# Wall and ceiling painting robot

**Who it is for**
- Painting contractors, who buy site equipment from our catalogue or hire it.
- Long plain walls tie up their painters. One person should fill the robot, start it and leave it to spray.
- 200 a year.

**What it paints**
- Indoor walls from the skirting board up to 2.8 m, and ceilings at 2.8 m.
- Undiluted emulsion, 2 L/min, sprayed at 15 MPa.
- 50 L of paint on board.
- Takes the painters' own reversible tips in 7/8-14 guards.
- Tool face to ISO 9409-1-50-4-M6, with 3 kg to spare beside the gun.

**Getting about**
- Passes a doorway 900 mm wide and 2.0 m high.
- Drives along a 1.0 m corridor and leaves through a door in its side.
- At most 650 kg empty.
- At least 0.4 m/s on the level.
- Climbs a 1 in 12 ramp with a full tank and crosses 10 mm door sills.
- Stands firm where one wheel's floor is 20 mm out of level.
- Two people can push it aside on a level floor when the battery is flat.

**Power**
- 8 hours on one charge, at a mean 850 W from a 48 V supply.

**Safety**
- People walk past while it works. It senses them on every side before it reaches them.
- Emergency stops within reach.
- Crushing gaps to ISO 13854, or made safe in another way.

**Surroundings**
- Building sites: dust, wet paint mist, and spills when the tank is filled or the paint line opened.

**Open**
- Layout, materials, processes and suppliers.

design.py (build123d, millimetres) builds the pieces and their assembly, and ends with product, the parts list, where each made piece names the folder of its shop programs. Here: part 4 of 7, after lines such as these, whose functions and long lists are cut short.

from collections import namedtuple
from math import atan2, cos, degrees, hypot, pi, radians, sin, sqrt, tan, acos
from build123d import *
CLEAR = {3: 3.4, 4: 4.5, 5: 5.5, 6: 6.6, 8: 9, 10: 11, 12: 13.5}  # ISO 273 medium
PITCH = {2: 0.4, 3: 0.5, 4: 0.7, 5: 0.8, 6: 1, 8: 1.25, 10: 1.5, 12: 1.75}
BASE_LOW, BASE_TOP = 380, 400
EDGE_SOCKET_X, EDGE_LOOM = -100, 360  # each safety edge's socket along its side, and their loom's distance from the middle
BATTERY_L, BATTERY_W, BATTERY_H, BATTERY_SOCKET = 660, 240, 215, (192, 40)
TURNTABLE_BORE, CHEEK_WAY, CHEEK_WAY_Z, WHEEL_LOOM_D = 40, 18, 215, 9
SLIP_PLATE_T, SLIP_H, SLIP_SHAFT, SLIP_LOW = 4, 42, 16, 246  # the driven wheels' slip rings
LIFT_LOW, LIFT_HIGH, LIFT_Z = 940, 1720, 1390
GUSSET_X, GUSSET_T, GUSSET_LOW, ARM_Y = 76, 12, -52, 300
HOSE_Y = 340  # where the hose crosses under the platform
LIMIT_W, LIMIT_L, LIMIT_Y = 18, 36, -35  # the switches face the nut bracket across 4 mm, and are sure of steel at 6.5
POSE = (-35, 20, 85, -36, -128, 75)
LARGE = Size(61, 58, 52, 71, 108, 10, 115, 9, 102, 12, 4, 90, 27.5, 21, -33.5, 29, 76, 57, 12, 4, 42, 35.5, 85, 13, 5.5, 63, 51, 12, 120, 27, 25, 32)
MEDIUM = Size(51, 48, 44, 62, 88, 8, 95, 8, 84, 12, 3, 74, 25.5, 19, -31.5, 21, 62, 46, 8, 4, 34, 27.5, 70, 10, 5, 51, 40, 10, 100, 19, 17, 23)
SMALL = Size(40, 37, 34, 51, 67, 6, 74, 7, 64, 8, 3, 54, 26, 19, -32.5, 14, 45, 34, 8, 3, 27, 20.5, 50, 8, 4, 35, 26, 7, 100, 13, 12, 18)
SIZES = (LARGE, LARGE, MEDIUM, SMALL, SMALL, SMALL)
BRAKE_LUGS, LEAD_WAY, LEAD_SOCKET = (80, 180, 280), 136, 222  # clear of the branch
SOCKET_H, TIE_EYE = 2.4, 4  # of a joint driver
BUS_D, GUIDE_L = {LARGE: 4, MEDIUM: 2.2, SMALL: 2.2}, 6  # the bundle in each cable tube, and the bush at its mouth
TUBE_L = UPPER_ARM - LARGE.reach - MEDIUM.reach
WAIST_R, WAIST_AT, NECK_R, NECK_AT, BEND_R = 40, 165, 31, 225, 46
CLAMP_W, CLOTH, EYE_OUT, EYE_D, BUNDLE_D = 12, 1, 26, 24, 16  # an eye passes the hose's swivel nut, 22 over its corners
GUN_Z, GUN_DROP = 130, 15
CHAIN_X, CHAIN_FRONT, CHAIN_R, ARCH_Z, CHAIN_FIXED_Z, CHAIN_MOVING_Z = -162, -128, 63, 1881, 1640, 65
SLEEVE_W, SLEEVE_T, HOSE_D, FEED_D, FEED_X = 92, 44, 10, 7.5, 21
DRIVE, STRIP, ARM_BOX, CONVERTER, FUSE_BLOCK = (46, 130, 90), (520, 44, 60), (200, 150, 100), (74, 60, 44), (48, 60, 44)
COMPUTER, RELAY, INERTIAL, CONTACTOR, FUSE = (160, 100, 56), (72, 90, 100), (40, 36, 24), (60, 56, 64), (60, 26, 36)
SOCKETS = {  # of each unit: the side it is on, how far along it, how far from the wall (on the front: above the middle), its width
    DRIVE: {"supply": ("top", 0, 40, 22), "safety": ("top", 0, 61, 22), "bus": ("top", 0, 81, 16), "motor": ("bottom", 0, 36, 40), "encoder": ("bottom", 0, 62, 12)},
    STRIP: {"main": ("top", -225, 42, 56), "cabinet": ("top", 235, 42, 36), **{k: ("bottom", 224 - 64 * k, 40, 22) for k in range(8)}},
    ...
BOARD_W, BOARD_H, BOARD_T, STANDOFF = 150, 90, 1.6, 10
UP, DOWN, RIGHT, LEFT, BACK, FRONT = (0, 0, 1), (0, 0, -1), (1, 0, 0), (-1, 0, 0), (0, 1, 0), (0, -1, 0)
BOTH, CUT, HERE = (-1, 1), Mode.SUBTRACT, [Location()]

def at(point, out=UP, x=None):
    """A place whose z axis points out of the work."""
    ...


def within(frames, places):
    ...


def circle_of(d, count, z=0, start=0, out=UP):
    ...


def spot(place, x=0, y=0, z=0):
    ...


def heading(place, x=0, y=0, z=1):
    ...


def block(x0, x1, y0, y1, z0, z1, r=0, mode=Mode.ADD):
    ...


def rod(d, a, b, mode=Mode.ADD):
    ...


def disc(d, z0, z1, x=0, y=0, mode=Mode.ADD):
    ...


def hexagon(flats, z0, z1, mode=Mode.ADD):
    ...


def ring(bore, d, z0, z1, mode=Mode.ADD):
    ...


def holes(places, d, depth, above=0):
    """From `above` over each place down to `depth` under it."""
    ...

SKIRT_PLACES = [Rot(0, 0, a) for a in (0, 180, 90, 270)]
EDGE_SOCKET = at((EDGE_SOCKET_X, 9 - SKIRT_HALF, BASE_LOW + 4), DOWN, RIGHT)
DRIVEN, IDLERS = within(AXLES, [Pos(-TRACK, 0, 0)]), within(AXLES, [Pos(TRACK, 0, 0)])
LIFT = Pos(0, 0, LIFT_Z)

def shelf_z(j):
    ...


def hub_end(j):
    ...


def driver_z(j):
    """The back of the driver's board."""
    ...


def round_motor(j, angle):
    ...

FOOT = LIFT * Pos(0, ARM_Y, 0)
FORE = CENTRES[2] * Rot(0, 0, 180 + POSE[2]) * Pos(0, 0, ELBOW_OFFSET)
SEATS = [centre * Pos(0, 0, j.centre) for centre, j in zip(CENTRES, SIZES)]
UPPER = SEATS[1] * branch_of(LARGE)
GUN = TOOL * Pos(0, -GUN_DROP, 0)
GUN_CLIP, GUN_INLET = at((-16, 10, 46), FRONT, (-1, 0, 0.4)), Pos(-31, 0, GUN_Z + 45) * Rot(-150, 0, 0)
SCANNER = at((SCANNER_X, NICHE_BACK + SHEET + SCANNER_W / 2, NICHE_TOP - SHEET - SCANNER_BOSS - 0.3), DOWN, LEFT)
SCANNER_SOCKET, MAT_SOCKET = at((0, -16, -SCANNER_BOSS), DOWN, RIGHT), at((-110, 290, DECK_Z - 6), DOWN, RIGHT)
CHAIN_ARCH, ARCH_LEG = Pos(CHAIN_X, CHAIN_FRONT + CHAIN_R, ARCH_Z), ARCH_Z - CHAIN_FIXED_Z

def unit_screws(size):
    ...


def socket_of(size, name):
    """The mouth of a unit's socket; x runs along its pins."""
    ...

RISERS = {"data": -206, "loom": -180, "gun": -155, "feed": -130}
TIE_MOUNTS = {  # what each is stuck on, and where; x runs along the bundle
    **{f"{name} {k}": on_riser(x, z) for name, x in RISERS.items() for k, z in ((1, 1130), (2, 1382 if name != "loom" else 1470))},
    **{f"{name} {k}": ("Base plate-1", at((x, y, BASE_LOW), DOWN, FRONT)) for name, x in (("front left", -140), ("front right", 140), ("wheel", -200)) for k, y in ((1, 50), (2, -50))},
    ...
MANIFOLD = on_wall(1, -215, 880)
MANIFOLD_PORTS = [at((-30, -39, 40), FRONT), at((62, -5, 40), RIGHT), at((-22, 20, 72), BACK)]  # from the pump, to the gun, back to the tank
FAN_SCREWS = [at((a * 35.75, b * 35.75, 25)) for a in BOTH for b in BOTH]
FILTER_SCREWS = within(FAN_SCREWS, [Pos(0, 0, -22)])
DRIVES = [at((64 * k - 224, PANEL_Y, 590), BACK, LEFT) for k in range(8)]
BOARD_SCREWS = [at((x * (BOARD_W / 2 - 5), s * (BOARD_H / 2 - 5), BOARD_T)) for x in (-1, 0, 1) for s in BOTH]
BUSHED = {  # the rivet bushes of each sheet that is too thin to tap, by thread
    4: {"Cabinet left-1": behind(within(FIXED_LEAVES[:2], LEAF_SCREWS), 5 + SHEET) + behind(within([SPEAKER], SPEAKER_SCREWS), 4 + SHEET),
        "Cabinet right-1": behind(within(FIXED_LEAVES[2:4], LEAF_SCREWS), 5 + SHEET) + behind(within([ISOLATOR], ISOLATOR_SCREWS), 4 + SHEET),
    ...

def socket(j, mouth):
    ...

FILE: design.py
# ---------------------------------------------------------------- electrics

def make_unit(size, fins=0):
    """A cased unit on a mounting plate."""
    w, h, d = size
    with BuildPart() as unit:
        block(-w / 2, w / 2, -h / 2 - 14, h / 2 + 14, 0, 2, 3)
        block(-w / 2, w / 2, -h / 2, h / 2, 2, d, 2)
        if fins:
            with Locations((0, 0, d)):
                with GridLocations(w / (fins + 1), 1, fins, 1):
                    Box(w / (2 * fins + 2), 0.5 * h, 8, mode=CUT)
        for name, (*_, width) in SOCKETS[size].items():
            with Locations(socket_of(size, name) * Pos(0, 0, -1.5)):
                Box(width, min(width, 14), 3)
        holes(unit_screws(size), CLEAR[4], 2)
    return unit.part


def make_tie_mount():
    with BuildPart() as mount:
        block(-9.5, 9.5, -9.5, 9.5, 0, 1.5, 2)
        block(-5, 5, -3, 3, 1.5, 5.5)
        block(-2.6, 2.6, -3, 3, 1.5, 3.7, mode=CUT)
    return mount.part


def make_p_clip(d):
    with BuildPart() as clip:
        block(-6, d / 2 + 9, -6, 6, 0, 1.6, 2)
        for size, mode in ((d + 5, Mode.ADD), (d, CUT)):
            rod(size, (d / 2 + 9, -7, d / 2 + 2.55), (d / 2 + 9, 7, d / 2 + 2.55), mode)
        disc(CLEAR[5], 0, 2, mode=CUT)
    return clip.part


def make_fan():
    with BuildPart() as fan:
        block(-40, 40, -40, 40, 0, 25, 4)
        disc(76, 0, 25, mode=CUT)
        disc(32, 2, 25)
        for d in (46, 60):  # finger guard
            ring(d, d + 4, 23, 25)
        with Locations(*circle_of(54, 4, 24, 45)):
            Box(26, 3, 2)
        with Locations(*within(circle_of(50, 7, 12), [Rot(50, 0, 0)])):
            Box(22, 1.2, 18)
        holes(FAN_SCREWS, CLEAR[4], 25)
    return fan.part


def make_inlet_filter():
    with BuildPart() as cassette:  # the mat behind its grid is left undrawn
        block(-43, 43, -43, 43, 0, 3, 5)
        disc(82, 3, 14)
        disc(76, 0, 12, mode=CUT)
        with Locations((0, 0, 13)):
            with GridLocations(11, 11, 5, 5):
                Box(9, 9, 2, mode=CUT)
        holes(FILTER_SCREWS, CLEAR[4], 3)
    return cassette.part


def make_io_board():
    with BuildPart() as board:
        block(-BOARD_W / 2, BOARD_W / 2, -BOARD_H / 2, BOARD_H / 2, 0, BOARD_T)
        holes(BOARD_SCREWS, 3.2, BOARD_T)
    return board.part


def make_standoff():
    with BuildPart() as standoff:
        hexagon(5.5, 0, STANDOFF)
        disc(3, -4, 0)
        disc(3, 3, STANDOFF, mode=CUT)
    return standoff.part


# ---------------------------------------------------------------- wiring
# 51.2 V, 54 A: battery, 80 A fuse, isolator, two contactors in series, fused strip; from there the eight servo drives and the arm's controller.
#   The strip's permanent way, ahead of the contactors, feeds the converter. Spraying takes 28 (pump, at 85%) + 15 (lift) + 7 (arm) + 4 (converter) = 54 A at most,
#   climbing a ramp 2 x 10 + 4 x 4 + 4 = 40 A; the computer shares the drives' current limits out so that their sum stays within 54 A. The main wires bear 100 A.
#   No fuse runs above 75%: 40 A for the pump on 10 mm2, 20 A for lift and wheels on 4 mm2, 10 A for the arm, 7.5 A for the rest.
#   The arm's line bears 12 A up to the elbow, where a 3 A fuse guards the wrist's.
# 24 V, 5.6 A: converter, four 3 A fuses: I/O board, computer, lidar, safety relay with the rear lidar. The board switches the gun, priming valve, lamps, fan and speaker,
#   and reads the lift's limits, the start button, pressure, paint level and distance to the wall.
# Drives 1 to 8: front left wheel, front left steering, rear left steering, lift, pump, rear right steering, front right steering, rear right wheel.
#   Phases and brake go to each drive's terminals; the encoder has a screened cable of twisted pairs and a plug of its own, whose shell takes the screen.
#   The wheel motors' lines cross the steering by slip rings. The arm's six joint drivers hang on one 48 V and CAN line: up to its foot CAN is a twisted pair
#   in a screen of its own, and through the hollow joints the four wires are twisted as a star quad, each pair on a diagonal.
# Both stop buttons, both lidars, the four safety edges and the deck's mat trip the safety relay. In 20 ms it takes the torque off all drives, whose safe brake outputs
#   drop with it, has the arm's line cut and discharged, and opens the supply of gun and priming valve: the needle shuts, and the valve dumps the pressure into the tank.
#   The brakes close in 30 ms more. The stop buttons also drop both contactors, whose mirror contacts are checked. A lidar's stop of travel clears itself 2 s after
#   the field is free; every other stop needs the reset button.
# The wheel drives' speed monitors choose the lidars' fields. Travel, over 0.05 m/s and only toward a side that a lidar sees: 250 mm. Creep, for doors and corners:
#   20 mm, and the edges guard, for the base stops in 2.5 + 0.5 of their 6 mm. Spraying: the arm's reach and 1.2 m, up to the wall; only with it are arm and gun free.
#   No lidar sees the right side between bearings -38 and 9 degrees: the base only creeps that way, and the controller's safety planes keep arm and jet out of it.
# Under LIFT_SLOW the lift drive's monitor allows 15 mm/s, so a hand on the mat stops the lift within 1 mm.
# Past the upper limit switch the lift also creeps; if it arrives there faster it is stopped, and the brake alone holds it short of the buffer.
# While the back-off button is held, edges, mat and lidars are bridged and base and lift may be jogged at their creep speeds; arm and gun stay off.

CUT_LENGTHS = {  # of each harness: its free lengths from hold to hold, in the order of its runs
    "Main power": [160, 240, 101, 69, 185, 290, 103, 69, 165, 505, 245],
    "Control supply": [70],
    "Cabinet supply": [120, 62, 160],
    "Front left wheel": [65, 30, 290, 105, 250],
    "Rear right wheel": [65, 30, 160],
    "Front left fork": [65, 70],
    "Rear right fork": [65, 70],
    "Lift motor": [64, 30, 230],
    "Pump motor": [64, 30, 540],
    "Front left steering": [65, 30, 290, 105, 220, 195],
    "Rear left steering": [65, 30, 405],
    "Front right steering": [65, 30, 290, 105, 225, 195],
    "Rear right steering": [65, 30, 405],
    "Safety loom": [325, 240, 85, 130, 55, 165, 115, 37, 140, 47, 245, 250, 290, 165, 205, 55, 335, 335, 130, 90, 95],
    "Control loom": [33, 37, 32, 37, 42, 75, 95, 49, 190, 35, 155, 170, 65, 100, 95, 100, 105, 105, 85, 250, 80, 41, 335, 145, 120],
    "Cross loom": [42, 115, 275, 205, 47, 365, 70, 160, 257, 257, 97, 80, 85, 305, 250, 140, 330, 285],
    "Column loom": [43, 60, 62, 62, 62, 110, 245, 120, 70, 65, 85, 70, 70, 70, 70],
    "Torque-off line": [250, 75, 150, *[66] * 7, 85, *[47] * 8],
    "Arm end guards": [272, 101, 186, 145, 215],
    "CAN bus": [155, 385, 410, 95, 95, 95, 95, 95, 95, 95],
    "Lidar data": [475],
    "Inertial data": [415],
    "Head data": [125, 105, 85, 47, 260, 155, 110, 200, 445],
    "Pressure hose": [376],
    "Return hose": [285],
    "Gun hose": [922, 265, 180, 260, 229, 942, 432, 2 * GUSSET_X, 790, 632, 930, 101, 100, 105],
    "Arm feed": [440, 260, 235, 930, 265, 190, 160, 65],
    "Arm bus J1 to J2": [76, 157, 65],
    "Arm bus J2 to J3": [76, 402, 66],
    "Arm bus J3 to J4": [46, 44, 11, 538, 38],
    "Arm bus J4 to J5": [33, 148, 38],
    "Arm bus J5 to J6": [33, 148, 38],
    "Leads of J1": [100, 85],
    "Leads of J2": [100, 85],
    "Leads of J3": [85, 70],
    "Leads of J4": [70, 55],
    "Leads of J5": [70, 55],
    "Leads of J6": [70, 55],
    **{f"Supply of drive {k}": [70] for k in range(1, 9)},
}
PHASES = (("U", "brown"), ("V", "black"), ("W", "grey"))
CAN = (("CANH", "yellow"), ("CANL", "green"))
LIDAR_PINS = (("FIELD_A", 2), ("FIELD_B", 4), ("SET_TRAVEL", 5), ("SET_CREEP", 6), ("SET_SPRAY", 7))  # M12 8: 24 V on 1, 0 V on 3
ENCODER = (("+5V", "brown"), ("DATA_A", "white"), ("GND", "blue"), ("DATA_B", "black"))


def end(copy, by, place, **more):
    return {"on": copy, "by": by, "at": place.position, "out": heading(place), "row": heading(place, *RIGHT), **more}


def port(copy, size, name, by, **more):
    return end(copy, by, place_of(copy) * socket_of(size, name), **more)


def lead(copy, point, out, by="lead", **more):
    return end(copy, by, place_of(copy) * at(point, out), **more)


def plug(reference):
    return {"board": "IO board-1", "ref": reference}


def ties(d, *names):
    return {name: {"tie": f"Tie mount-{list(TIE_MOUNTS).index(name) + 1}", "at": spot(TIE_MOUNTS[name][1], z=6 + d / 2), "along": heading(TIE_MOUNTS[name][1], *RIGHT)} for name in names}


def grip(copy, point, along):
    return {"by": copy, "at": spot(place_of(copy), *point), "along": heading(place_of(copy), *along)}


def clipped(copy, d):
    return grip(copy, (d / 2 + 9, 0, d / 2 + 2.55), BACK)


def breakout(point, along):
    return {"at": point, "along": along}


def chained(net, size, amps, *pins):
    return [[net, a, b, size, amps] for a, b in zip(pins, pins[1:])]


def harness(name, after, ends, holds, runs, wires=(), cables=()):
    lengths, laid = iter(CUT_LENGTHS.get(name, ())), []
    for run in runs:
        run = run if isinstance(run, dict) else {"via": run}
        via = [item for stop in run["via"][:-1] for item in ([stop, next(lengths, 0)] if isinstance(stop, str) else [stop])]
        laid.append(run | {"via": via + run["via"][-1:]})
    return {"name": name, "after": after, "ends": ends, "holds": holds, "runs": laid, "wires": list(wires), "cables": list(cables)}


def covered(cover, *via):
    return {"via": list(via), "cover": cover}


def power_harnesses():
    plus, minus, (x, y) = "16 mm2 red silicone", "16 mm2 black silicone", BATTERY_SOCKET
    found = [harness("Main power", "@drive panel",
                     {"battery": lead("Battery-1", (x, y, BATTERY_H + 10), UP, "SB175"), "fuse": port("Main fuse-1", FUSE, "main", "ferrule", pitch=18),
                      **{f"K{k}": port(f"Contactor-{k}", CONTACTOR, "main", "ferrule", pitch=12) for k in (1, 2)}, "isolator": lead("Isolator-1", (0, 0, -52), DOWN, "ferrule", pitch=18),
                      "strip": port("Distribution strip-1", STRIP, "main", "ferrule", pitch=16)},
                     {"low": breakout((198, 305, 540), UP), "middle": breakout((205, 305, 605), (1, 0, 2)), "high": breakout((240, 290, 755), UP),
                      **ties(13, "battery lead", "right wall 4"), **ties(21, "power post")},
                     [["battery", (x, 75, 364), (x, 135, 350), "battery lead", (x, 235, 395), (x, 270, 470), "low"], ["fuse", "low"], ["low", "middle"],
                      ["K1", (130, 318, 545), "middle"], ["K2", (40, 320, 560), (150, 310, 575), "middle"], covered("ties", "middle", "power post", "high"),
                      ["high", (232, 265, 818), (225, 225, 828), "strip"],
                      ["high", (205, 275, 815), (182, 225, 830), (185, 110, 830), (205, 50, 865), (205, 12, 930), "right wall 4", (215, -130, 1015), (254, -215, 1027), "isolator"]],
                     [["BATTERY", "battery.1", "fuse.1", plus, 54], ["FUSED", "fuse.2", "isolator.1", plus, 54], ["PERMANENT", "isolator.2", "K1.1", plus, 54], ["PERMANENT", "K1.2", "strip.3", plus, 4],
                      ["BETWEEN", "K1.3", "K2.1", plus, 50], ["+48V", "K2.3", "strip.1", plus, 50], ["GND", "battery.2", "strip.2", minus, 54]]),
             harness("Control supply", "@drive panel", {"converter": port("Converter-1", CONVERTER, "out", "ferrule", pitch=7), "fuses": port("Fuse block-1", FUSE_BLOCK, "in", "ferrule", pitch=7)}, {},
                     [["converter", "fuses"]], [["CONVERTED", "converter.1", "fuses.1", "1.5 mm2 red", 5.6], ["GND", "converter.2", "fuses.2", "1.5 mm2 blue", 5.6]]),
             harness("Cabinet supply", "@drive panel",
                     {"strip": port("Distribution strip-1", STRIP, "cabinet", "ferrule", pitch=7), "converter": port("Converter-1", CONVERTER, "in", "pluggable 5.08 2"),
                      "arm": port("Arm controller-1", ARM_BOX, "supply", "pluggable 5.08 3")},
                     {"split": breakout((-238, 128, 805), (0, -1, -1))},
                     [["strip", (-235, 200, 820), (-235, 166, 826), "split"], ["split", "converter"], ["split", (-247, 50, 750), "arm"]],
                     [["+48V", "strip.1", "arm.1", "1.5 mm2 red", 7], ["GND", "strip.2", "arm.2", "1.5 mm2 black", 7],
                      ["PERMANENT", "strip.3", "converter.1", "1.5 mm2 red", 4], ["GND", "strip.4", "converter.2", "1.5 mm2 black", 4]])]
    for k, amps in enumerate((10, 4, 4, 15, 28, 4, 4, 10)):
        size = 10 if amps > 15 else 4
        found.append(harness(f"Supply of drive {k + 1}", "@drive panel",
                             {"strip": port("Distribution strip-1", STRIP, k, "ferrule", pitch=9), "drive": port(f"Servo drive-{k + 1}", DRIVE, "supply", "ferrule", pitch=9)}, {}, [["strip", "drive"]],
                             [["+48V", "strip.1", "drive.1", f"{size} mm2 red", amps], ["GND", "strip.2", "drive.2", f"{size} mm2 black", amps]]))
    return found


def motor_harnesses():
    def lines(power, signal, size, amps, brake):
        """Wires from one end and the encoder's cable from another, or from the same, to the end called motor."""
        cores = [(phase, f"{size} {colour} silicone", amps) for phase, colour in PHASES] + [(net, "AWG24 white PTFE", 0.4) for net in ("BRAKE", "BRAKE_RETURN") if brake]
        pairs = [[net, str(n + len(cores) * (signal == power)), str(n + len(cores)), colour, 0.1] for n, (net, colour) in enumerate(ENCODER, 1)]
        return ([[net, f"{power}.{n}", f"motor.{n}", wire, load] for n, (net, wire, load) in enumerate(cores, 1)],
                [{"kind": "2x2x0.14 screened twisted pair robot cable", "d": 4, "from": signal, "to": "motor", "cores": pairs}])

    def motor(name, k, far, holds, via, size, amps, brake=False):
        ends = {"drive": port(f"Servo drive-{k}", DRIVE, "motor", "ferrule", pitch=7), "motor": far,
                "encoder": port(f"Servo drive-{k}", DRIVE, "encoder", "M8 4", keyed="cut to reach its own drive only")}
        return harness(name, "@drive panel", ends, holds | {"fork": breakout(spot(DRIVES[k - 1] * socket_of(DRIVE, "encoder"), z=60), DOWN)},
                       [["drive", "fork"], ["encoder", "fork"], covered("braid", "fork", *via, "motor")], *lines("drive", "encoder", size, amps, brake))

    def fork(name, k):
        """From the slip ring to the wheel's motor; all of it turns with the fork. The leads are threaded through the cheek, then made off in the motor's gland."""
        ends = {"ring": lead(f"Slip ring rotor-{k}", (0, 0, SLIP_LOW), DOWN, "mould"), "motor": lead(f"Wheel drive-{k}", (0, 62, 80), BACK, "ferrule", pitch=1.5)}
        return harness(name, f"Slip ring-{k}", ends, {"cheek": grip(f"Cheek grommet-{k}", (0, 0, 0), UP)},
                       [covered("braid", "ring", "cheek", spot(DRIVEN[k - 1], 0, -84, 195), "motor")], *lines("ring", "ring", "AWG16", 10, True))

    steering = lambda k: lead(f"Steering motor-{k}", (0, 39, -122), UP, "mould")
    slip_ring = lambda k: lead(f"Slip ring-{k}", (0, 0, SLIP_H), UP, "mould")
    found = [motor("Front left wheel", 1, slip_ring(1), ties(WHEEL_LOOM_D, "wheel 1", "wheel 2"),
                   [(-222, 222, 370), (-205, 140, 345), "wheel 1", "wheel 2", (-200, -135, 350), (-212, -195, 366), (-230, -240, 366)], "AWG16", 10, True),
             motor("Rear right wheel", 8, slip_ring(2), {}, [(228, 222, 410), (235, 245, 372)], "AWG16", 10, True), fork("Front left fork", 1), fork("Rear right fork", 2),
             motor("Lift motor", 4, lead("Lift motor-1", (58, 0, -107), RIGHT, "mould"), {}, [(-32, 215, 428), (-25, 166, 420), (-5, 95, 430)], "AWG14", 15, True),
             motor("Pump motor", 5, lead("Pump drive-1", (-25, 280, 690), BACK, "mould"), {}, [(35, 215, 428), (60, 170, 420), (130, 125, 430), (215, 115, 520), (225, 95, 670)], "AWG10", 28)]
    for k, (s, side) in enumerate(zip(BOTH, ("left", "right"))):
        held = (f"front {side} 1", f"front {side} 2")
        found += [motor(f"Front {side} steering", (2, 7)[k], steering(1 + k), ties(8, *held, f"front {side} 3"),
                        [(s * 158, 222, 370), (s * 145, 140, 345), *held, (s * 118, -135, 356), (s * 90, -190, 322), f"front {side} 3", (s * 78, -205, 190)], "AWG18", 4),
                  motor(f"Rear {side} steering", (3, 6)[k], steering(4 - k), {}, [(s * 92, 220, 380), (s * 84, 200, 290), (s * 77, 203, 190)], "AWG18", 4)]
    return found


def safety_loom():
    """From the safety relay to both contactors, and under the base through the four safety edges in series."""
    edges = dict(zip(("front", "rear", "right", "left"), SKIRT_PLACES))
    ends = {"relay": port("Safety relay-1", RELAY, "guards", "pluggable 3.81 9"), **{f"K{k}": port(f"Contactor-{k}", CONTACTOR, "coil", "ferrule", pitch=4) for k in (1, 2)},
            **{name: end(f"Bumper-{k}", "M8 4", place * EDGE_SOCKET) for k, (name, place) in enumerate(edges.items(), 1)}}
    z, corner = BASE_LOW - 9, EDGE_LOOM - 22
    holds = {"fork": breakout((-128, 205, 418), BACK), "coils": breakout((-35, 250, 430), RIGHT), "sides": breakout((-128, 335, z), BACK),
             "at rear": breakout((45, EDGE_LOOM, z), RIGHT), "at left": breakout((-EDGE_LOOM, 160, z), FRONT), **ties(6, "guard post", "guard panel", *[f"edge {k}" for k in range(1, 9)])}
    under = lambda name, x: spot(edges[name] * EDGE_SOCKET, x, -8, 50)
    runs = [covered("braid", "relay", (-295, -95, 698), (-300, 20, 660), (-287, 105, 620), "guard post", (-230, 140, 510), (-145, 152, 505), "guard panel", (-128, 168, 422), "fork"),
            covered("braid", "fork", (-105, 250, 430), "coils"), ["coils", "K2"], ["coils", (75, 248, 430), "K1"],
            covered("sleeve", "fork", (-128, 240, 390), "edge 1", "sides", "edge 2", "at rear", "edge 3", (corner, corner, z), "edge 4", (EDGE_LOOM, 60, z - 10), under("right", 25), "right"),
            covered("sleeve", "sides", (-200, EDGE_LOOM, z), "edge 5", (-corner, corner, z), "edge 6", "at left", "edge 7", (-corner, -corner, z), "edge 8", under("front", -25), "front"),
            covered("sleeve", "at rear", under("rear", 20), "rear"), covered("sleeve", "at left", under("left", -20), "left")]
    orange = "AWG24 orange"
    wires = [["COIL_1", "relay.1", "K1.1", orange, 0.3], ["COIL_2", "relay.2", "K2.1", orange, 0.3], *chained("COIL_RETURN", orange, 0.6, "relay.3", "K2.2", "K1.2"),
             ["MIRROR_1", "relay.4", "K1.3", orange, 0.02], ["MIRROR_2", "K1.4", "K2.3", orange, 0.02], ["MIRROR_3", "K2.4", "relay.5", orange, 0.02]]
    for n, net in enumerate(("EDGE_A", "EDGE_B")):
        pins = [f"relay.{6 + n}", *[f"{name}.{pin + n}" for name in ("rear", "right", "front", "left") for pin in (1, 3)], f"relay.{8 + n}"]
        wires += [[f"{net}{k}", a, b, "AWG24 yellow", 0.02] for k, (a, b) in enumerate(zip(pins[::2], pins[1::2]), 1)]
    return harness("Safety loom", "@drive panel", ends, holds, runs, wires)


def torque_off_line():
    """Two channels from the safety relay through all eight drives, two more to the arm's controller, and the monitors of wheels and lift back."""
    drives = {f"drive {k}": port(f"Servo drive-{k}", DRIVE, "safety", "pluggable 3.81 5", keyed="cut to reach its own drive only") for k in range(1, 9)}
    ends = {"relay": port("Safety relay-1", RELAY, "drives", "pluggable 3.81 12"), "arm": port("Arm controller-1", ARM_BOX, "safety", "pluggable 3.81 4"), **drives}
    holds = {f"over {name}": breakout(Vector(drive["at"]) + Vector(-14, 0, 50), RIGHT) for name, drive in drives.items()}
    runs = [covered("braid", "relay", (-312, -95, 795), (-312, 0, 735), "fork", "torque post", (-300, 210, 690), *holds), ["fork", (-275, 92, 668), "arm"]]
    runs += [[f"over {name}", name] for name in drives]
    wires = []
    for n, (channel, colour) in enumerate((("A", "orange"), ("B", "orange"), ("RETURN", "blue")), 1):
        wires += chained(f"STO_{channel}", f"AWG24 {colour}", 0.16, f"relay.{n}", *[f"{name}.{n}" for name in drives])  # in twin ferrules
        wires.append([f"ARM_STOP_{channel}", f"relay.{n + 3}", f"arm.{n}", f"AWG24 {colour}", 0.02])
    for first, k in ((7, 1), (9, 4), (11, 8)):
        wires += [[f"SLOW_{k}{channel}", f"relay.{first + n}", f"drive {k}.{4 + n}", "AWG24 white", 0.01] for n, channel in enumerate("AB")]
    return harness("Torque-off line", "@drive panel", ends, holds | {"fork": breakout((-311, 75, 680), (0, 3, -1)), **ties(5, "torque post")}, runs, wires)


def arm_end_guards():
    """Stays in the arm end's cover, and unplugs from the safety relay behind the left door."""
    ends = {"relay": port("Safety relay-1", RELAY, "arm end", "pluggable 3.81 11", after="@arm end cover"),
            "lidar": end("Rear lidar-1", "M12 8", SCANNER * SCANNER_SOCKET), "mat": end("Deck mat-1", "M8 4", MAT_SOCKET)}
    runs = [covered("braid", "relay", (-304, -104, 760), (-306, 20, 775), "cover post", "cover side", (-332, 305, 765), (-303, 334, 730), "cover end"),
            covered("braid", "cover end", (-198, 326, 690), "lidar"), covered("sleeve", "cover end", (-190, 320, 725), (-120, 292, 760), "mat")]
    wires = [["SENSOR_24V", "relay.1", "lidar.1", "AWG22 red", 0.3], ["GND", "relay.2", "lidar.3", "AWG22 blue", 0.3]]
    wires += [[f"REAR_{net}", f"relay.{n}", f"lidar.{pin}", "AWG24 orange", 0.02] for n, (net, pin) in enumerate(LIDAR_PINS, 3)]
    wires += [[f"MAT_{n}", f"relay.{7 + n}", f"mat.{n}", "AWG24 yellow", 0.02] for n in range(1, 5)]
    return harness("Arm end guards", "Rear lidar screw-1", ends, ties(6, "cover post", "cover side", "cover end"), runs, wires)


def parted(main, ends, holds, runs, wires, branches):
    """A loom and its branches, each behind an inline plug. branches: name, and its plug, that plug's place and its runs."""
    used = lambda things, runs: {name: thing for name, thing in things.items() if any(name in (run["via"] if isinstance(run, dict) else run) for run in runs)}
    found = []
    for name, (by, place, own_runs) in branches.items():
        own_ends, pins, own_wires, rest = used(ends, own_runs), [], [], []
        beyond = lambda pin: pin.split(".")[0] in own_ends
        for net, a, b, *wire in wires:
            if beyond(a) == beyond(b):
                (own_wires if beyond(a) else rest).append([net, a, b, *wire])
                continue
            near, far = sorted((a, b), key=beyond)
            if near not in pins:
                pins.append(near)
                rest.append([net, near, f"{name}.{len(pins)}", *wire])
            own_wires.append([net, f"inline.{pins.index(near) + 1}", far, *wire])
        inline = {"by": by, "at": place.position, "row": heading(place, *RIGHT)}
        own_ends["inline"] = inline | {"out": heading(place), "mates": f"{main}.{name}"}
        ends, wires = ends | {name: inline | {"out": -heading(place), "mates": f"{name}.inline"}}, rest
        found.append(harness(name, "@head", own_ends, used(holds, own_runs), own_runs, own_wires))
    return [harness(main, "@head", used(ends, runs), used(holds, runs), runs, wires), *found]


def control_looms():
    """The left cabinet's loom; the column's and the one across to the mast and the right cabinet unplug from it."""
    screw = dict(by="ferrule", pitch=4)
    ends = {name: plug(name) for name in ("J1", "J4", "J5", "J6", "J7")}
    ends |= {"fuses": port("Fuse block-1", FUSE_BLOCK, "out", "pluggable 5.08 8"), "relay": port("Safety relay-1", RELAY, "terminals", "pluggable 3.81 18"),
             "computer": port("Computer-1", COMPUTER, "supply", "pluggable 3.81 2"),
             "lidar": lead("Lidar-1", (20, 46, 35), BACK, "M12 8"), "speaker": lead("Speaker-1", (0, 0, -30), DOWN), "fan": lead("Fan-1", (0, 40, 15), BACK),
             "left stop": lead("Emergency stop button-1", (0, 0, -46), DOWN, **screw), "right stop": lead("Emergency stop button-2", (0, 0, -46), DOWN, **screw),
             "pressure": lead("Filter manifold-1", (28, 70, 30), BACK, "M8 3"), "prime": lead("Filter manifold-1", (40, 0, 78), RIGHT), "level": lead("Level sensor-1", (0, 0, 45), UP, "M8 3"),
             **{name: lead(f"Limit switch-{k}", (LIMIT_W / 2 - LIMIT_L, 0, LIMIT_W / 2), LEFT) for k, name in enumerate(("low", "high"), 1)},
             "back-off": lead("Back-off button-1", (-10, 0, -17), LEFT), "twin": lead("Twin lamp-1", (-15, 0, 0), DOWN, "JST PH 2"),
             **{f"work {k}": lead(f"Work lamp-{k}", (0, 0, -12), DOWN, "JST XH 2", keyed="both lamps are in parallel") for k in (1, 2)}}
    x = RISERS["loom"]
    holds = {**{f"b{k}": breakout((u, y, 712), BACK) for k, (u, y) in enumerate(((-205, -265), (-197, -235), (-190, -200), (-192, -135), (-194, -95), (-194, -25)), 1)},
             "b7": breakout((-184, 105, 690), (0, 1, -2)), "b8": breakout((-20, 150, 560), RIGHT), "b10": breakout((188, -105, 817), FRONT),
             "b11": breakout((-48, -78, 650), UP), "b12": breakout((-196, -73, 850), UP), "b13": breakout((-186, -62, 1010), UP), "b14": breakout((-80, -122, 1600), RIGHT), "b15": breakout((35, -122, 1600), RIGHT),
             **ties(10, "left wall 1", "left wall 2"), **ties(7, "panel 1", "panel 2", "right wall 1", "right wall 2", "loom 1"), **ties(4, "right wall 3", "loom 2", *[f"mast {k}" for k in (1, 2, 3, 4)])}
    fittings = {"start": "Start button-1", "reset": "Reset button-1", "signal 2": "Signal lamp-2", "signal 1": "Signal lamp-1"}
    for name, copy in fittings.items():
        ends[name], holds[f"at {name}"] = lead(copy, (0, 0, -24), DOWN, **screw), breakout((x, -57, place_of(copy).position.Z - 45), UP)
    cabinet = [covered("braid", "b1", "b2", "b3", "left wall 1", "b4", "b5", "b6", "left wall 2", "b7", (-160, 145, 575), "panel 1", "Cross loom"),
               covered("braid", "b5", (-196, -73, 745), "b12", "b13", "Column loom")]
    cabinet += [[fork, (-222, y, 765), name] for fork, y, name in (("b1", -295, "J1"), ("b1", -278, "J7"), ("b2", -252, "J5"), ("b3", -217, "J6"), ("b3", -182, "J4"))]
    cabinet += [["b1", "speaker"], covered("braid", "b3", (-250, -168, 650), (-263, -172, 545), "lidar"), ["b4", (-225, -121, 696), "relay"], ["b6", "fuses"], ["b7", (-225, 115, 520), (-260, 95, 420), "fan"],
                ["b12", (-213, -125, 900), "computer"], ["b13", (-250, -62, 1050), "left stop"]]
    cross = [covered("braid", "inline", "b8", "panel 2", (160, 140, 562), (188, 90, 620), "right wall 1", (186, 40, 805), "right wall 2", "b10"),
             covered("braid", "b8", (-25, 100, 550), (-52, 45, 525), (-52, -55, 525), (-50, -78, 570), "b11"), ["b11", "low"],
             covered("braid", "b11", (-38, -80, 705), "mast 1", "mast 2", "mast 3"), ["mast 3", "mast 4", (-52, -78, 1470), "high"], ["mast 3", (-42, -73, 1365), "back-off"],
             covered("braid", "b10", (245, -85, 900), (255, -62, 1040), "right stop"), ["b10", (200, -135, 900), (207, -165, 1005), "pressure"], ["b10", (250, -130, 850), "prime"],
             ["b10", (186, -290, 800), "right wall 3", (240, -318, 560), (272, -315, 460), "level"]]
    column = [covered("braid", "inline", "loom 1", *[f"at {name}" for name in fittings], "loom 2", (-165, -56, 1560), (-116, -66, 1592), (-111, -112, 1600), "b14", "b15"),
              ["b14", (-55, -110, 1580), "work 1"], ["b15", (55, -110, 1580), "work 2"], ["b15", "twin"]]
    column += [[f"at {name}", (x + 8, -74, place_of(copy).position.Z - 8), name] for name, copy in fittings.items()]
    red, blue, white, orange = (f"AWG24 {colour}" for colour in ("red", "blue", "white", "orange"))
    wires = [["VIN", "fuses.1", "J1.1", "AWG22 red", 2], ["GND", "fuses.2", "J1.2", "AWG22 blue", 2]]
    for k, (name, ground, amps) in enumerate((("computer", 2, 1.7), ("lidar", 3, 0.4), ("relay", 2, 1.5)), 1):
        wires += [[f"VIN_{k}", f"fuses.{2 * k + 1}", f"{name}.1", "AWG22 red", amps], ["GND", f"fuses.{2 * k + 2}", f"{name}.{ground}", "AWG22 blue", amps]]
    wires += [[net, f"relay.{n}", f"lidar.{pin}", orange, 0.02] for n, (net, pin) in zip((9, 10, 13, 14, 15), LIDAR_PINS)]
    for net, first, n in (("STOP_A", 3, 1), ("STOP_B", 5, 3)):
        wires += [[f"{net}1", f"relay.{first}", f"left stop.{n}", orange, 0.05], [f"{net}2", f"left stop.{n + 1}", f"right stop.{n}", orange, 0.05], [f"{net}3", f"right stop.{n + 1}", f"relay.{first + 1}", orange, 0.05]]
    for row in (("RESET_OUT", white, 0.02, "relay.7", "reset.1"), ("RESET", white, 0.02, "relay.8", "reset.2"),
                ("BACK_OUT", white, 0.02, "back-off.1", "relay.16", "back-off.3"), ("BACK_A", orange, 0.01, "relay.17", "back-off.2"), ("BACK_B", orange, 0.01, "relay.18", "back-off.4"),
                ("+24V", "AWG22 red", 1.4, "J7.5", "relay.11"), ("SAFE", "AWG22 orange", 1.4, "relay.12", "J7.6"),
                ("+24V", red, 0.1, "J7.1", "fan.1"), ("FAN", white, 0.1, "J7.2", "fan.2"), ("+24V", red, 0.15, "J7.3", "speaker.1"), ("VOICE", white, 0.15, "J7.4", "speaker.2"),
                ("SAFE", red, 0.5, "J4.1", "prime.1"), ("PRIME", white, 0.5, "J4.2", "prime.2"), ("+24V", red, 0.02, "J4.3", "pressure.1"), ("PRESSURE", white, 0.02, "J4.4", "pressure.3"),
                ("+24V", red, 0.02, "J4.5", "level.1"), ("LEVEL", white, 0.02, "J4.6", "level.3"), ("+24V", red, 0.02, "low.1", "J6.1", "high.1"), ("GND", blue, 0.02, "low.2", "J6.2", "high.2"),
                ("LOW", white, 0.01, "J6.3", "low.3"), ("HIGH", white, 0.01, "J6.4", "high.3"), ("+24V", red, 0.3, "J5.1", "work 1.1", "work 2.1", "twin.1"), ("WORK", white, 0.25, "J5.2", "work 1.2", "work 2.2"),
                ("TWIN", white, 0.05, "J5.3", "twin.2"), ("SIGNAL", white, 0.04, "J5.4", "signal 2.2", "signal 1.2"), ("+24V", red, 0.01, "J5.5", "start.1"), ("START", white, 0.01, "J5.6", "start.2"),
                ("+24V", red, 0.06, "J5.7", "start.3", "signal 2.1", "signal 1.1"), ("GND", blue, 0.02, "J5.8", "start.4")):
        wires += chained(*row)
    return parted("Control loom", ends, holds, cabinet, wires,
                  {"Cross loom": ("Micro-Fit 20", at((-68, 153, 560), RIGHT, UP), cross), "Column loom": ("Micro-Fit 10", at((x, -57, 1080), UP, RIGHT), column)})


def data_harnesses():
    stations = {"computer": port("Computer-1", COMPUTER, "bus", "pluggable 3.81 3"), "board": plug("J2"), "arm": port("Arm controller-1", ARM_BOX, "bus", "pluggable 3.81 3"),
                **{f"drive {k}": port(f"Servo drive-{k}", DRIVE, "bus", "pluggable 3.81 3", keyed="one bus: any plug may go anywhere") for k in range(1, 9)}}
    runs = [["computer", (-228, -200, 915), (-225, -245, 870), "board"], ["board", (-235, -235, 855), (-290, -120, 845), (-275, -20, 760), "arm"],
            ["arm", (-270, 10, 735), (-322, 120, 700), (-322, 200, 700), (-245, 248, 700), "drive 1"]]
    runs += [[f"drive {k}", spot(DRIVES[k] * socket_of(DRIVE, "bus"), 32, 0, 37), f"drive {k + 1}"] for k in range(1, 8)]
    ready = lambda kind, d, name: {"kind": kind, "d": d, "from": f"{name} port", "to": name, "amps": 0.2}
    computer = lambda **plugs: {f"{name.replace('_', ' ')} port": port("Computer-1", COMPUTER, name.replace("_", " "), by) for name, by in plugs.items()}
    x = RISERS["data"]
    return [harness("CAN bus", "@drive panel", stations, {}, [covered("twisted", *run) for run in runs],
                    [wire for n, (net, colour) in enumerate(CAN, 1) for wire in chained(net, f"AWG24 {colour}", 0.05, *[f"{name}.{n}" for name in stations])]),
            harness("Lidar data", "@drive panel", computer(lidar="RJ45") | {"lidar": lead("Lidar-1", (-20, 46, 35), BACK, "M12 4")}, {},
                    [["lidar port", (-260, -205, 860), (-303, -165, 680), (-303, -158, 560), "lidar"]], cables=[ready("Cat6", 5, "lidar")]),
            harness("Inertial data", "@drive panel", computer(inertial="USB-A") | {"inertial": port("Inertial sensor-1", INERTIAL, "data", "USB-C")}, {},
                    [["inertial port", (-250, -270, 860), (-240, -295, 670), (-195, -292, 615), "inertial"]], cables=[ready("USB cable", 3.5, "inertial")]),
            harness("Head data", "@head", computer(camera="USB-A", aerial_1="SMA", aerial_2="SMA")
                    | {"camera": lead("Camera-1", (0, 0, -10), DOWN), **{f"aerial {k}": lead(f"Aerial-{k}", (0, 0, -8), DOWN, "SMA", keyed="both aerials are alike") for k in (1, 2)}},
                    {"foot": breakout((x, -58, 1085), UP), "top": breakout((x + 8, -60, 1530), UP), **ties(7, "data 1", "data 2")},
                    [[f"{name} port", (x - 5, -66, z), "foot"] for name, z in (("camera", 1005), ("aerial 1", 1032), ("aerial 2", 1054))]
                    + [["foot", "data 1", "data 2", "top"], ["top", (-165, -85, 1572), "aerial 2"], ["top", (-178, -70, 1620), (-165, -90, 1675), "aerial 1"],
                       ["top", (-170, -66, 1625), (-116, -85, 1650), (-108, -125, 1652), (-40, -135, 1645), (0, -92, 1590), "camera"]],
                    cables=[ready("USB cable", 3.5, "camera"), ready("coax", 2.8, "aerial 1"), ready("coax", 2.8, "aerial 2")])]

def chain_holds(x):
    return {"chain fixed": grip("Chain end-1", (x, 0, -48), UP), "chain moving": grip("Chain end-2", (-x, 0, -48), UP)}


def paint_harnesses():
    hose = lambda a, b: {"kind": "black airless paint hose, 3/16 inch, 23 MPa", "d": HOSE_D, "from": a, "to": b}
    manifold = lambda k: end("Filter manifold-1", "fitting", MANIFOLD * MANIFOLD_PORTS[k])
    under = [spot(LIFT, *p) for p in ((CHAIN_X, 16, -45), (CHAIN_X, 75, -68), (CHAIN_X, 190, -62), (CHAIN_X + 12, HOSE_Y - 35, -55))]
    return [harness("Pressure hose", "Suction hose-1", {"pump": lead("Outlet fitting-1", (0, 0, 26), UP, "fitting"), "manifold": manifold(0)}, {},
                    [["pump", (320, -330, 580), (295, -322, 670), (250, -305, 765), (220, -252, 805), "manifold"]], cables=[hose("pump", "manifold")]),
            harness("Return hose", "Suction hose-1", {"manifold": manifold(2), "tank": lead("Return fitting-1", (0, 0, 26), UP, "fitting")}, {},
                    [["manifold", (262, -228, 970), (285, -175, 1045), (250, -142, 1060), "tank"]], cables=[hose("manifold", "tank")]),
            harness("Gun hose", "@head",
                    {"manifold": manifold(1), "board": plug("J3"), "gun": end("Spray gun-1", "fitting", GUN * GUN_INLET * Pos(0, 0, 30)),
                     "solenoid": lead("Spray gun-1", (-19, 0, GUN_Z - 14), LEFT), "sensor": lead("Distance sensor-1", (0, 44, GUN_Z + 34), DOWN, "M8 4", fitted_in_place=True)},
                    {"join": breakout((RISERS["gun"] + 5, -70, 960), UP), **ties(16, "gun 1", "gun 2"),
                     "chain fixed": grip("Chain grommet-1", (0, 0, 0), DOWN), "chain moving": grip("Chain grommet-2", (0, 0, 0), DOWN),
                     "left gusset": clipped("Hose P-clip-1", BUNDLE_D), "right gusset": clipped("Hose P-clip-2", BUNDLE_D),
                     "upper arm": grip("Hose grommet-1", (0, 0, 0), UP), "forearm": grip("Hose grommet-2", (0, 0, 0), UP), "tool": clipped("Hose P-clip-3", BUNDLE_D)},
                    [["manifold", (222, -60, 850), (215, 70, 808), (160, 140, 808), (-80, 145, 812), (-145, 85, 795), (-150, -5, 790), (-150, -68, 860), "join"],
                     ["board", (-240, -172, 862), (-235, -110, 885), (-165, -88, 905), "join"], ["join", "gun 1", "gun 2", (CHAIN_X, -95, 1515), "chain fixed"],
                     {"via": ["chain fixed", spot(CHAIN_ARCH, z=CHAIN_R), "chain moving"], "chain": True},
                     covered("spiral", "chain moving", *under, "left gusset", "right gusset", *[spot(LIFT, *p) for p in ((215, 335, -62), (310, 290, 0), (295, 225, 105), (225, 205, 190), (198, 228, 260))], "upper arm",
                             (250, 280, 1810), (255, 285, 1895), (195, 335, 1952), (120, 420, 1950), (130, 530, 1895), "forearm",
                             (225, 740, 1780), (240, 740, 1640), (230, 600, 1590), (250, 500, 1700), (320, 530, 1830), "tool"),
                     ["tool", "gun"], ["tool", spot(GUN, -52, 15, GUN_Z - 24), "solenoid"], ["tool", "sensor"]],
                    cables=[hose("manifold", "gun"),
                            {"kind": "2x0.34 robot cable", "d": 4, "from": "board", "to": "solenoid", "cores": [["SAFE", "1", "1", "brown", 0.85], ["GUN", "2", "2", "white", 0.85]]},
                            {"kind": "3x0.25 robot cable", "d": 4, "from": "board", "to": "sensor",
                             "cores": [["+24V", "3", "1", "brown", 0.1], ["GND", "4", "3", "blue", 0.1], ["DISTANCE", "5", "4", "black", 0.02]]}])]


def arm_harnesses():
    def socket(k, s):
        j = SIZES[k]
        by, rating = ("JST PA 4", {}) if j is SMALL else ("Mini-Fit 4", {"amps": 13})  # both latch; the Mini-Fit has high-current contacts
        return end(*of_joint(k, "joint driver"), by, SEATS[k] * at((0, s * (j.stator / 2 - 3), driver_z(j) - SOCKET_H), DOWN, RIGHT),
                   fitted_in_place=True, keyed="both sockets of a driver are in parallel", **rating)

    def tube(k, s):
        """From a driver's socket through the grommet in its eye, and on through the joint's hollow shaft."""
        j = SIZES[k]
        return [spot(SEATS[k], 0, s * j.stator / 5, driver_z(j) - (11 if j is SMALL else 24)), f"eye {k + 1}", spot(SEATS[k], z=j.face - 4)]

    def branch(k, s):
        """From a driver's socket to the tie on its edge, and past the motor into the housing's branch."""
        j = SIZES[k]
        return [spot(SEATS[k], j.stator / 4, s * j.stator / 4, driver_z(j) - (11 if j is SMALL else 23)), f"tie {k + 1}",
                spot(SEATS[k], j.stator / 2 + 4, 0, hub_end(j) + 3), spot(SEATS[k], j.body / 2 + 8, 0, shelf_z(j))]

    def holds_on(via, d):
        holds = {}
        for k, j in enumerate(SIZES):
            holds[f"eye {k + 1}"] = grip(*of_joint(k, "bus grommet"), (0, 0, -BOARD_T / 2), UP)
            holds[f"tie {k + 1}"] = {"tie": of_joint(k, "joint driver")[0], "at": spot(SEATS[k], j.stator / 2 - 3.7 + d / 2, 0, driver_z(j) - TIE_EYE / 2), "along": heading(SEATS[k])}
        return {name: holds[name] for name in via if isinstance(name, str)}

    def bus(size, amps):
        cores = [("+48V", f"{size} red", amps), ("GND", f"{size} black", amps), *[(net, f"AWG26 PTFE flex {colour}", 0.05) for net, colour in CAN]]
        return [[net, f"in.{n}", f"out.{n}", wire, load] for n, (net, wire, load) in enumerate(cores, 1)]

    thick, thin = "AWG16 PTFE flex", "AWG24 PTFE flex"
    under = [spot(LIFT, *p) for p in ((CHAIN_X + FEED_X, 16, -42), (CHAIN_X + FEED_X + 5, 70, -64))]
    found = [harness("Arm feed", "@arm", {"controller": port("Arm controller-1", ARM_BOX, "arm", "M17 4"), "in": {"by": "strip", "at": spot(FOOT, z=-8), "along": UP, "body": "carriage"}, "out": socket(0, -1)},
                     {**ties(FEED_D, "feed 1", "feed 2"), **chain_holds(FEED_X), "platform": clipped("Cable P-clip-1", FEED_D + 0.5), **holds_on(tube(0, -1), BUS_D[LARGE])},
                     [["controller", (-235, -76, 850), (-175, -95, 945), (-132, -75, 1030), "feed 1", "feed 2", (CHAIN_X + FEED_X + 3, -95, 1515), "chain fixed"],
                      {"via": ["chain fixed", spot(CHAIN_ARCH, FEED_X, 0, CHAIN_R), "chain moving"], "chain": True},
                      ["chain moving", *under, "platform", spot(LIFT, -70, 245, -64), spot(FOOT, -15, -10, -52), "in"], covered("twisted", "in", *tube(0, -1)[::-1], "out")], bus(thick, 7),
                     [{"kind": "4x1.5 hybrid robot cable, two of its cores a screened twisted pair of 0.14", "d": FEED_D, "from": "controller", "to": "in",
                       "cores": [["+48V", "1", "1", "red", 7], ["GND", "2", "2", "black", 7], *[[net, str(n), str(n), f"{colour} 0.14 mm2", 0.05] for n, (net, colour) in enumerate(CAN, 3)]]}])]
    for k, (size, amps) in enumerate(((thick, 7), (thick, 5), (thin, 2), (thin, 1.4), (thin, 0.7))):
        between = {2: [spot(FORE, 14, 0, -14), spot(FORE, NECK_AT)], 1: [spot(UPPER, z=20), spot(UPPER, z=TUBE_L - 20)]}.get(k, [])
        via = (branch if k < 2 else tube)(k, 1) + between + (branch if k else tube)(k + 1, -1)[::-1]
        ends, holds, runs, wires = {"in": socket(k, 1), "out": socket(k + 1, -1)}, holds_on(via, BUS_D[SIZES[k]]), [covered("twisted", "in", *via, "out")], bus(size, amps)
        if SIZES[k] is MEDIUM:
            ends["fuse"] = lead("Wrist fuse-1", (0, 0, 6), UP, pitch=5)
            holds["tee"] = breakout(spot(SEATS[k], z=driver_z(MEDIUM) - 10), heading(SEATS[k]))
            runs = [covered("twisted", "in", via[0], "tee"), ["fuse", spot(SEATS[k], 10, 8, driver_z(MEDIUM) - 22), "tee"], covered("twisted", "tee", *via[1:], "out")]
            wires[:1] = [["+48V", "in.1", "fuse.1", f"{thick} red", amps], ["+48V", "fuse.2", "out.1", f"{size} red", amps]]
        found.append(harness(f"Arm bus J{k + 1} to J{k + 2}", f"@J{k + 2}", ends, holds, runs, wires))
    for k, j in enumerate(SIZES):
        way, (size, amps) = SEATS[k] * round_motor(j, LEAD_WAY), {LARGE: ("AWG20", 5), MEDIUM: ("AWG22", 3.5), SMALL: ("AWG24", 2)}[j]
        ends = {"motor": end(*of_joint(k, "stator"), "lead", way * at((0, 0, shelf_z(j) + 1), DOWN, BACK), pitch=1.8),
                "brake": end(*of_joint(k, "brake"), "lead", way * at((-1, 6, shelf_z(j) - j.brake), DOWN, RIGHT), pitch=1.5),
                "driver": end(*of_joint(k, "joint driver"), "JST XH 5" if j is SMALL else "Nano-Fit 5", SEATS[k] * round_motor(j, LEAD_SOCKET) * at((0, 0, driver_z(j) - SOCKET_H), DOWN, BACK),
                              fitted_in_place=True, after=of_joint(k, "driver screw")[0])}
        wires = [[phase, f"driver.{n}", f"motor.{n}", f"{size} {colour} PTFE", amps] for n, (phase, colour) in enumerate(PHASES, 1)]
        wires += [[net, f"driver.{n + 3}", f"brake.{n}", "AWG26 white PTFE", 0.3] for n, net in enumerate(("BRAKE", "BRAKE_RETURN"), 1)]
        found.append(harness(f"Leads of J{k + 1}", f"@J{k + 1} flange", ends, {},
                             [[name, spot(way, 0, y, driver_z(j) - SOCKET_H), "driver"] for name, y in (("motor", -1), ("brake", 3.5))], wires))
    return found


def harnesses():
    return [*power_harnesses(), *motor_harnesses(), safety_loom(), torque_off_line(), arm_end_guards(), *control_looms(), *data_harnesses(), *paint_harnesses(), *arm_harnesses()]


# ---------------------------------------------------------------- the product

PLACES = {}
STEERING_SERVO = "geared servo motor 48 V 200 W, 0.64 N m, with absolute encoder and planetary gearbox 30:1"
WHEEL_SERVO = "servo wheel drive 48 V 500 W, 1.6 N m, with planetary gearbox 50:1, safety encoder and 2 N m brake with two release screws"
LIFT_SERVO = "servo motor 48 V 750 W, 2.4 N m, 3000 rpm, with absolute safety encoder and 3.2 N m brake"
RAIL = "profile rail and carriage 20, standard, 1075 long, 17.8 kN"
BALL_SCREW = "ground ball screw and nut 25 x 10, thread 910 long, 16.6 kN, to 3500 rpm"
REDUCER = {LARGE: "hollow high-torque strain wave reducer size 25 with crossed roller bearing, 120 to 1, 87 N m rated, 140 mean, 217 peak",
           MEDIUM: "hollow high-torque strain wave reducer size 20 with crossed roller bearing, 100 to 1, 52 N m rated, 64 mean, 107 peak",
           SMALL: "hollow high-torque strain wave reducer size 14 with crossed roller bearing, 100 to 1, 10 N m rated, 14 mean, 36 peak"}
MOTOR = {LARGE: "frameless torque motor 48 V, 85 x 13, 1.4 N m", MEDIUM: "frameless torque motor 48 V, 70 x 10, 0.75 N m", SMALL: "frameless torque motor 48 V, 50 x 8, 0.25 N m"}
BRAKE = {j: f"thin hollow spring-applied brake {torque} N m, 24 V, bore {j.hub}" for j, torque in ((LARGE, 1.6), (MEDIUM, 0.9), (SMALL, 0.3))}
SPRAY_GUN = "automatic airless spray gun 25 MPa, spring-closed needle with solenoid actuator 24 V 20 W"
PAINT_PUMP = "airless piston pump 18 MPa 2.5 L/min with brushless gear motor 48 V 1200 W and encoder"
VALVE = "stainless ball valve DN20 with strainer and 28 mm hose tail"
LATCH = "flush cabinet latch 140 x 28 with detent"
STOP = "emergency stop button with a 40 mm mushroom, M22 barrel, twist release, 2 NC"
ROLLER_BEARING = "cylindrical roller bearing NU1004, 20 x 42 x 12"
SLEWING = "crossed roller slewing bearing RU85, 55 x 120 x 15, static 29.5 kN"
SLIP_RING_UNIT = "capsule slip ring 38 mm, IP65, three 20 A rings, and seven gold 2 A rings for a screened data pair"


def copies(name, piece, places):
    PLACES[name] = places
    return [place * piece for place in places]


def bought(name, finish, grams, threads=(), material="steel", **more):
    return {"bought": name, "finish": finish, "material": material, "grams": grams, "threads": list(threads), **more}


def tapped(places, d, start, end, pitch=None):
    return [{"male": False, "d": d, "pitch": pitch or PITCH[d], "from": spot(p, z=-start), "to": spot(p, z=-end)} for p in places]


def male(d, start, end, pitch=None):
    return [{"male": True, "d": d, "pitch": pitch or PITCH[d], "from": (0, 0, start), "to": (0, 0, end)}]


def share(k, of, *names):
    """The kth of so many equal shares of these pieces' copies."""
    return [f"{name}-{n + 1}" for name in names for n in range(k * len(PLACES[name]) // of, (k + 1) * len(PLACES[name]) // of)]


def every(*names):
    return share(0, 1, *names)


def of_joint(k, *names):
    """The copies of these pieces in the arm's joint k."""
    j = SIZES[k]
    word = {LARGE: "Large", MEDIUM: "Medium", SMALL: "Small"}[j]
    return share(k - SIZES.index(j), SIZES.count(j), *[f"{word} {name}" for name in names])


def place_of(copy):
    name, _, number = copy.rpartition("-")
    return PLACES[name][int(number) - 1]


def bushes_in(*hosts):
    return [f"Rivet bush M{m}-{k}" for m, sheets in BUSHED.items() for k, host in enumerate((host for host, places in sheets.items() for _ in places), 1) if host in hosts]


def put(names, way=None, travel=120, **how):
    return [{"put": [names] if isinstance(names, str) else names, **({"from": way, "travel": travel} if way is not None else {}), **how}]


def one_by_one(names, way, travel=120):
    return [step for name in names for step in put(name, way, travel)]


def fit(names, way=UP, travel=45, door=None):
    """Steps that bring each copy in along a direction of its own; door: the move by which it first comes into the housing."""
    ways = {}
    for name in names:
        ways.setdefault(tuple(round(v, 6) + 0.0 for v in heading(place_of(name), *way)), []).append(name)
    return [step for way, alike in ways.items() for step in (put(alike, path=[Vector(way) * travel, door]) if door else put(alike, way, travel))]


def group(name, steps, way, travel=300):
    return [{"group": name, "steps": steps}] + put("@" + name, way, travel)


def bushed(host, way=None, travel=120):
    """A sheet gets its rivet bushes on the bench, and then comes in from this way."""
    steps = put(host) + fit(bushes_in(host), travel=10)
    return group(f"{host} bushed", steps, way, travel) if way else steps


def joined(how, first, others):
    return [[first, other, how] for other in others]


def paired(how, firsts, seconds):
    return [[a, b, how] for a, b in zip(firsts, seconds, strict=True)]


def hinge(name, on, place, limits=None, way=UP, **more):
    return {"name": name, "type": "hinge", "on": on, "moves": more.pop("moves", name), "at": place.position, "axis": heading(place, *way), **({"range": limits} if limits else {}), **more}


WHEELS = ("front left", "front right", "rear right", "rear left")
LINKS = ("carriage", "shoulder", "upper arm", "forearm", "wrist 1", "wrist 2", "tool")
SLEEVES = ("Base sleeve", "Shoulder sleeve", "Elbow sleeve", "Wrist sleeve", "Forearm sleeve", "Gun cuff")
HOUSED = (1, 2, 2, 3, 4, 5)  # the link that holds each joint's housing
TURNED = (0, 1, 3, 4, 5, 6)  # the link on its output
ARM_RANGE = (175, 175, 160, 175, 175, 175)
ARM_MIDDLE = (0, 0, 0, 0, -90, 0)
# J2 and J5 move in any pose, but go from end to end only with the shoulder over the platform's end and the gun clear of the forearm
ARM_CLEAR = {1: {"after": {"lift": LIFT_HIGH - LIFT_Z, "J1": 90 - POSE[0]}}, 4: {"after": {"J4": -120 - POSE[3]}}}
# Held level with the gun, J2 carries 78 N m; with 3 kg more J2 to J4 carry 106, 47 and 8.6. J2's gear bears a mean of 140, and its motor gives 1.4 x 120 x 70% = 118.
ARM_DRIVES = {LARGE: (87, 217, 144), MEDIUM: (52, 107, 180), SMALL: (10, 36, 180)}  # the reducers' rated and peak torque, and degrees a second


def bodies():
    body = {"chassis": ["Base plate-1"]}
    body["rocker"] = share(1, 2, "Axle beam", "Slewing bearing outer ring", "Outer ring screw", "Gear axle", "Gear axle screw", "Steering bracket", "Bracket spacer", "Bracket screw",
                           "Bracket dowel", "Steering motor", "Steering motor screw", "Slip ring plate", "Slip ring plate screw", "Slip ring", "Slip ring screw", "Drip tray", "Drip tray screw")
    body["rocker"] += every("Pivot block", "Pivot block screw", "Pivot bush", "Rocker buffer")
    for k, name in enumerate(WHEELS):
        fork, wheel = ((("Drive cheek", "Drive cheek screw", "Wheel drive", "Brake release screw", "Wheel drive screw, thread lock", "Slip ring rotor", "Slip ring bush", "Cheek grommet"),
                        ("Wheel drive output", "Drive rim", "Rim screw, thread lock")),
                       (("Fork cheek", "Fork cheek screw", "Idler axle", "Idler spacer", "Axle bolt", "Wheel bearing inner ring"), ("Idler rim", "Wheel bearing outer ring")))[k % 2]
        body[f"{name} steering"] = share(k, 4, "Turntable gear", "Slewing bearing inner ring", "Inner ring screw") + share(k // 2, 2, *fork)
        body[f"{name} wheel"] = share(k, 4, "Tyre") + share(k // 2, 2, *wheel)
        body[f"{name} intermediate"] = share(k, 4, "Intermediate gear", "Gear bush")
        body[f"{name} pinion"] = share(k, 4, "Steering pinion", "Steering motor shaft", "Pinion washer", "Pinion screw, thread lock")
    body["ball screw"] = every("Ball screw", "Thrust bearing inner ring", "Floating bearing inner ring", "Bearing lock nut", "Lift coupling", "Coupling set screw", "Lift motor shaft")
    body["carriage"] = every("Carriage plate", "Rail block", "Rail block screw", "Ball nut", "Ball nut screw", "Nut bracket", "Nut bracket screw, thread lock", "Platform gusset", "Gusset screw", "Platform",
                             "Platform screw", "Arm foot", "Arm foot screw", "Arm foot dowel", "Chain bracket", "Chain bracket screw, thread lock", "Chain leg sleeve", "Cable P-clip")
    body["carriage"] += share(1, 2, "Chain end", "Chain end screw", "Chain grommet", "Sleeve strap") + every("Hose P-clip")[:2] + every("Clip screw")[:3]
    body["shoulder"] = every("Base sleeve left", "Base sleeve right")
    body["upper arm"] = every("Upper arm", "Shoulder link screw", "Elbow link screw", "Upper arm clamp", "Upper arm sleeve", "Shoulder sleeve left", "Shoulder sleeve right",
                              "Elbow sleeve left", "Elbow sleeve right", "Wrist fuse") + share(0, 2, "Clamp screw", "Hose grommet")
    body["forearm"] = every("Forearm", "Wrist link screw", "Forearm clamp", "Forearm sleeve left", "Forearm sleeve right") + share(1, 2, "Clamp screw", "Hose grommet")
    body["wrist 1"], body["wrist 2"] = [], []
    body["tool"] = every("Tool flange", "Tool dowel", "Gun flange", "Gun arm", "Tool screw", "Spray gun", "Tip guard", "Gun screw", "Distance sensor", "Sensor screw", "Gun cuff left", "Gun cuff right")
    body["tool"] += ["Hose P-clip-3", "Clip screw-4"]
    for k in range(6):
        body[LINKS[HOUSED[k]]] += of_joint(k, "housing", "reducer", "reducer screw", "stator", "brake", "spider", "spider spacer", "tube bearing", "joint driver", "bus grommet", "driver screw", "joint seal", "joint cap", "cap screw")
        body[LINKS[TURNED[k]]] += of_joint(k, "reducer output", "output flange", "output screw", "cable tube", "tube bush", "output encoder ring", "socket screw") + of_joint(k, "ring set screw")[1:]
        body[f"J{k + 1} rotor"] = of_joint(k, "wave generator", "rotor hub", "hub screw", "rotor", "brake disc", "motor encoder ring") + of_joint(k, "ring set screw")[:1]
    for k in range(3):
        body[LINKS[3 + k]] += share(k, 3, "Wrist sleeve left", "Wrist sleeve right")
    leaves = lambda *ks: [copy for k in ks for copy in share(k, 7, "Hinge moving leaf", "Moving leaf screw")]
    for k, side in enumerate(("left", "right")):
        body[f"{side} door"] = [f"Door {side}-1"] + bushes_in(f"Door {side}-1") + leaves(2 * k, 2 * k + 1) + share(k, 2, "Latch case", "Latch screw")
        body[f"{side} latch"] = share(k, 2, "Latch barrel", "Latch cam", "Cam screw")
    body["tank lid"] = every("Tank lid", "Lid grip", "Lid grip screw") + bushes_in("Tank lid-1") + leaves(4, 5)
    body["hatch"] = every("Hatch", "Hatch pull", "Magnetic catch", "Catch screw") + bushes_in("Hatch-1") + leaves(6)
    return body | {"pump": ["Pump piston rod-1"], "needle": ["Gun needle-1"], "valve": ["Valve ball-1"], "isolator": ["Isolator key-1"]}
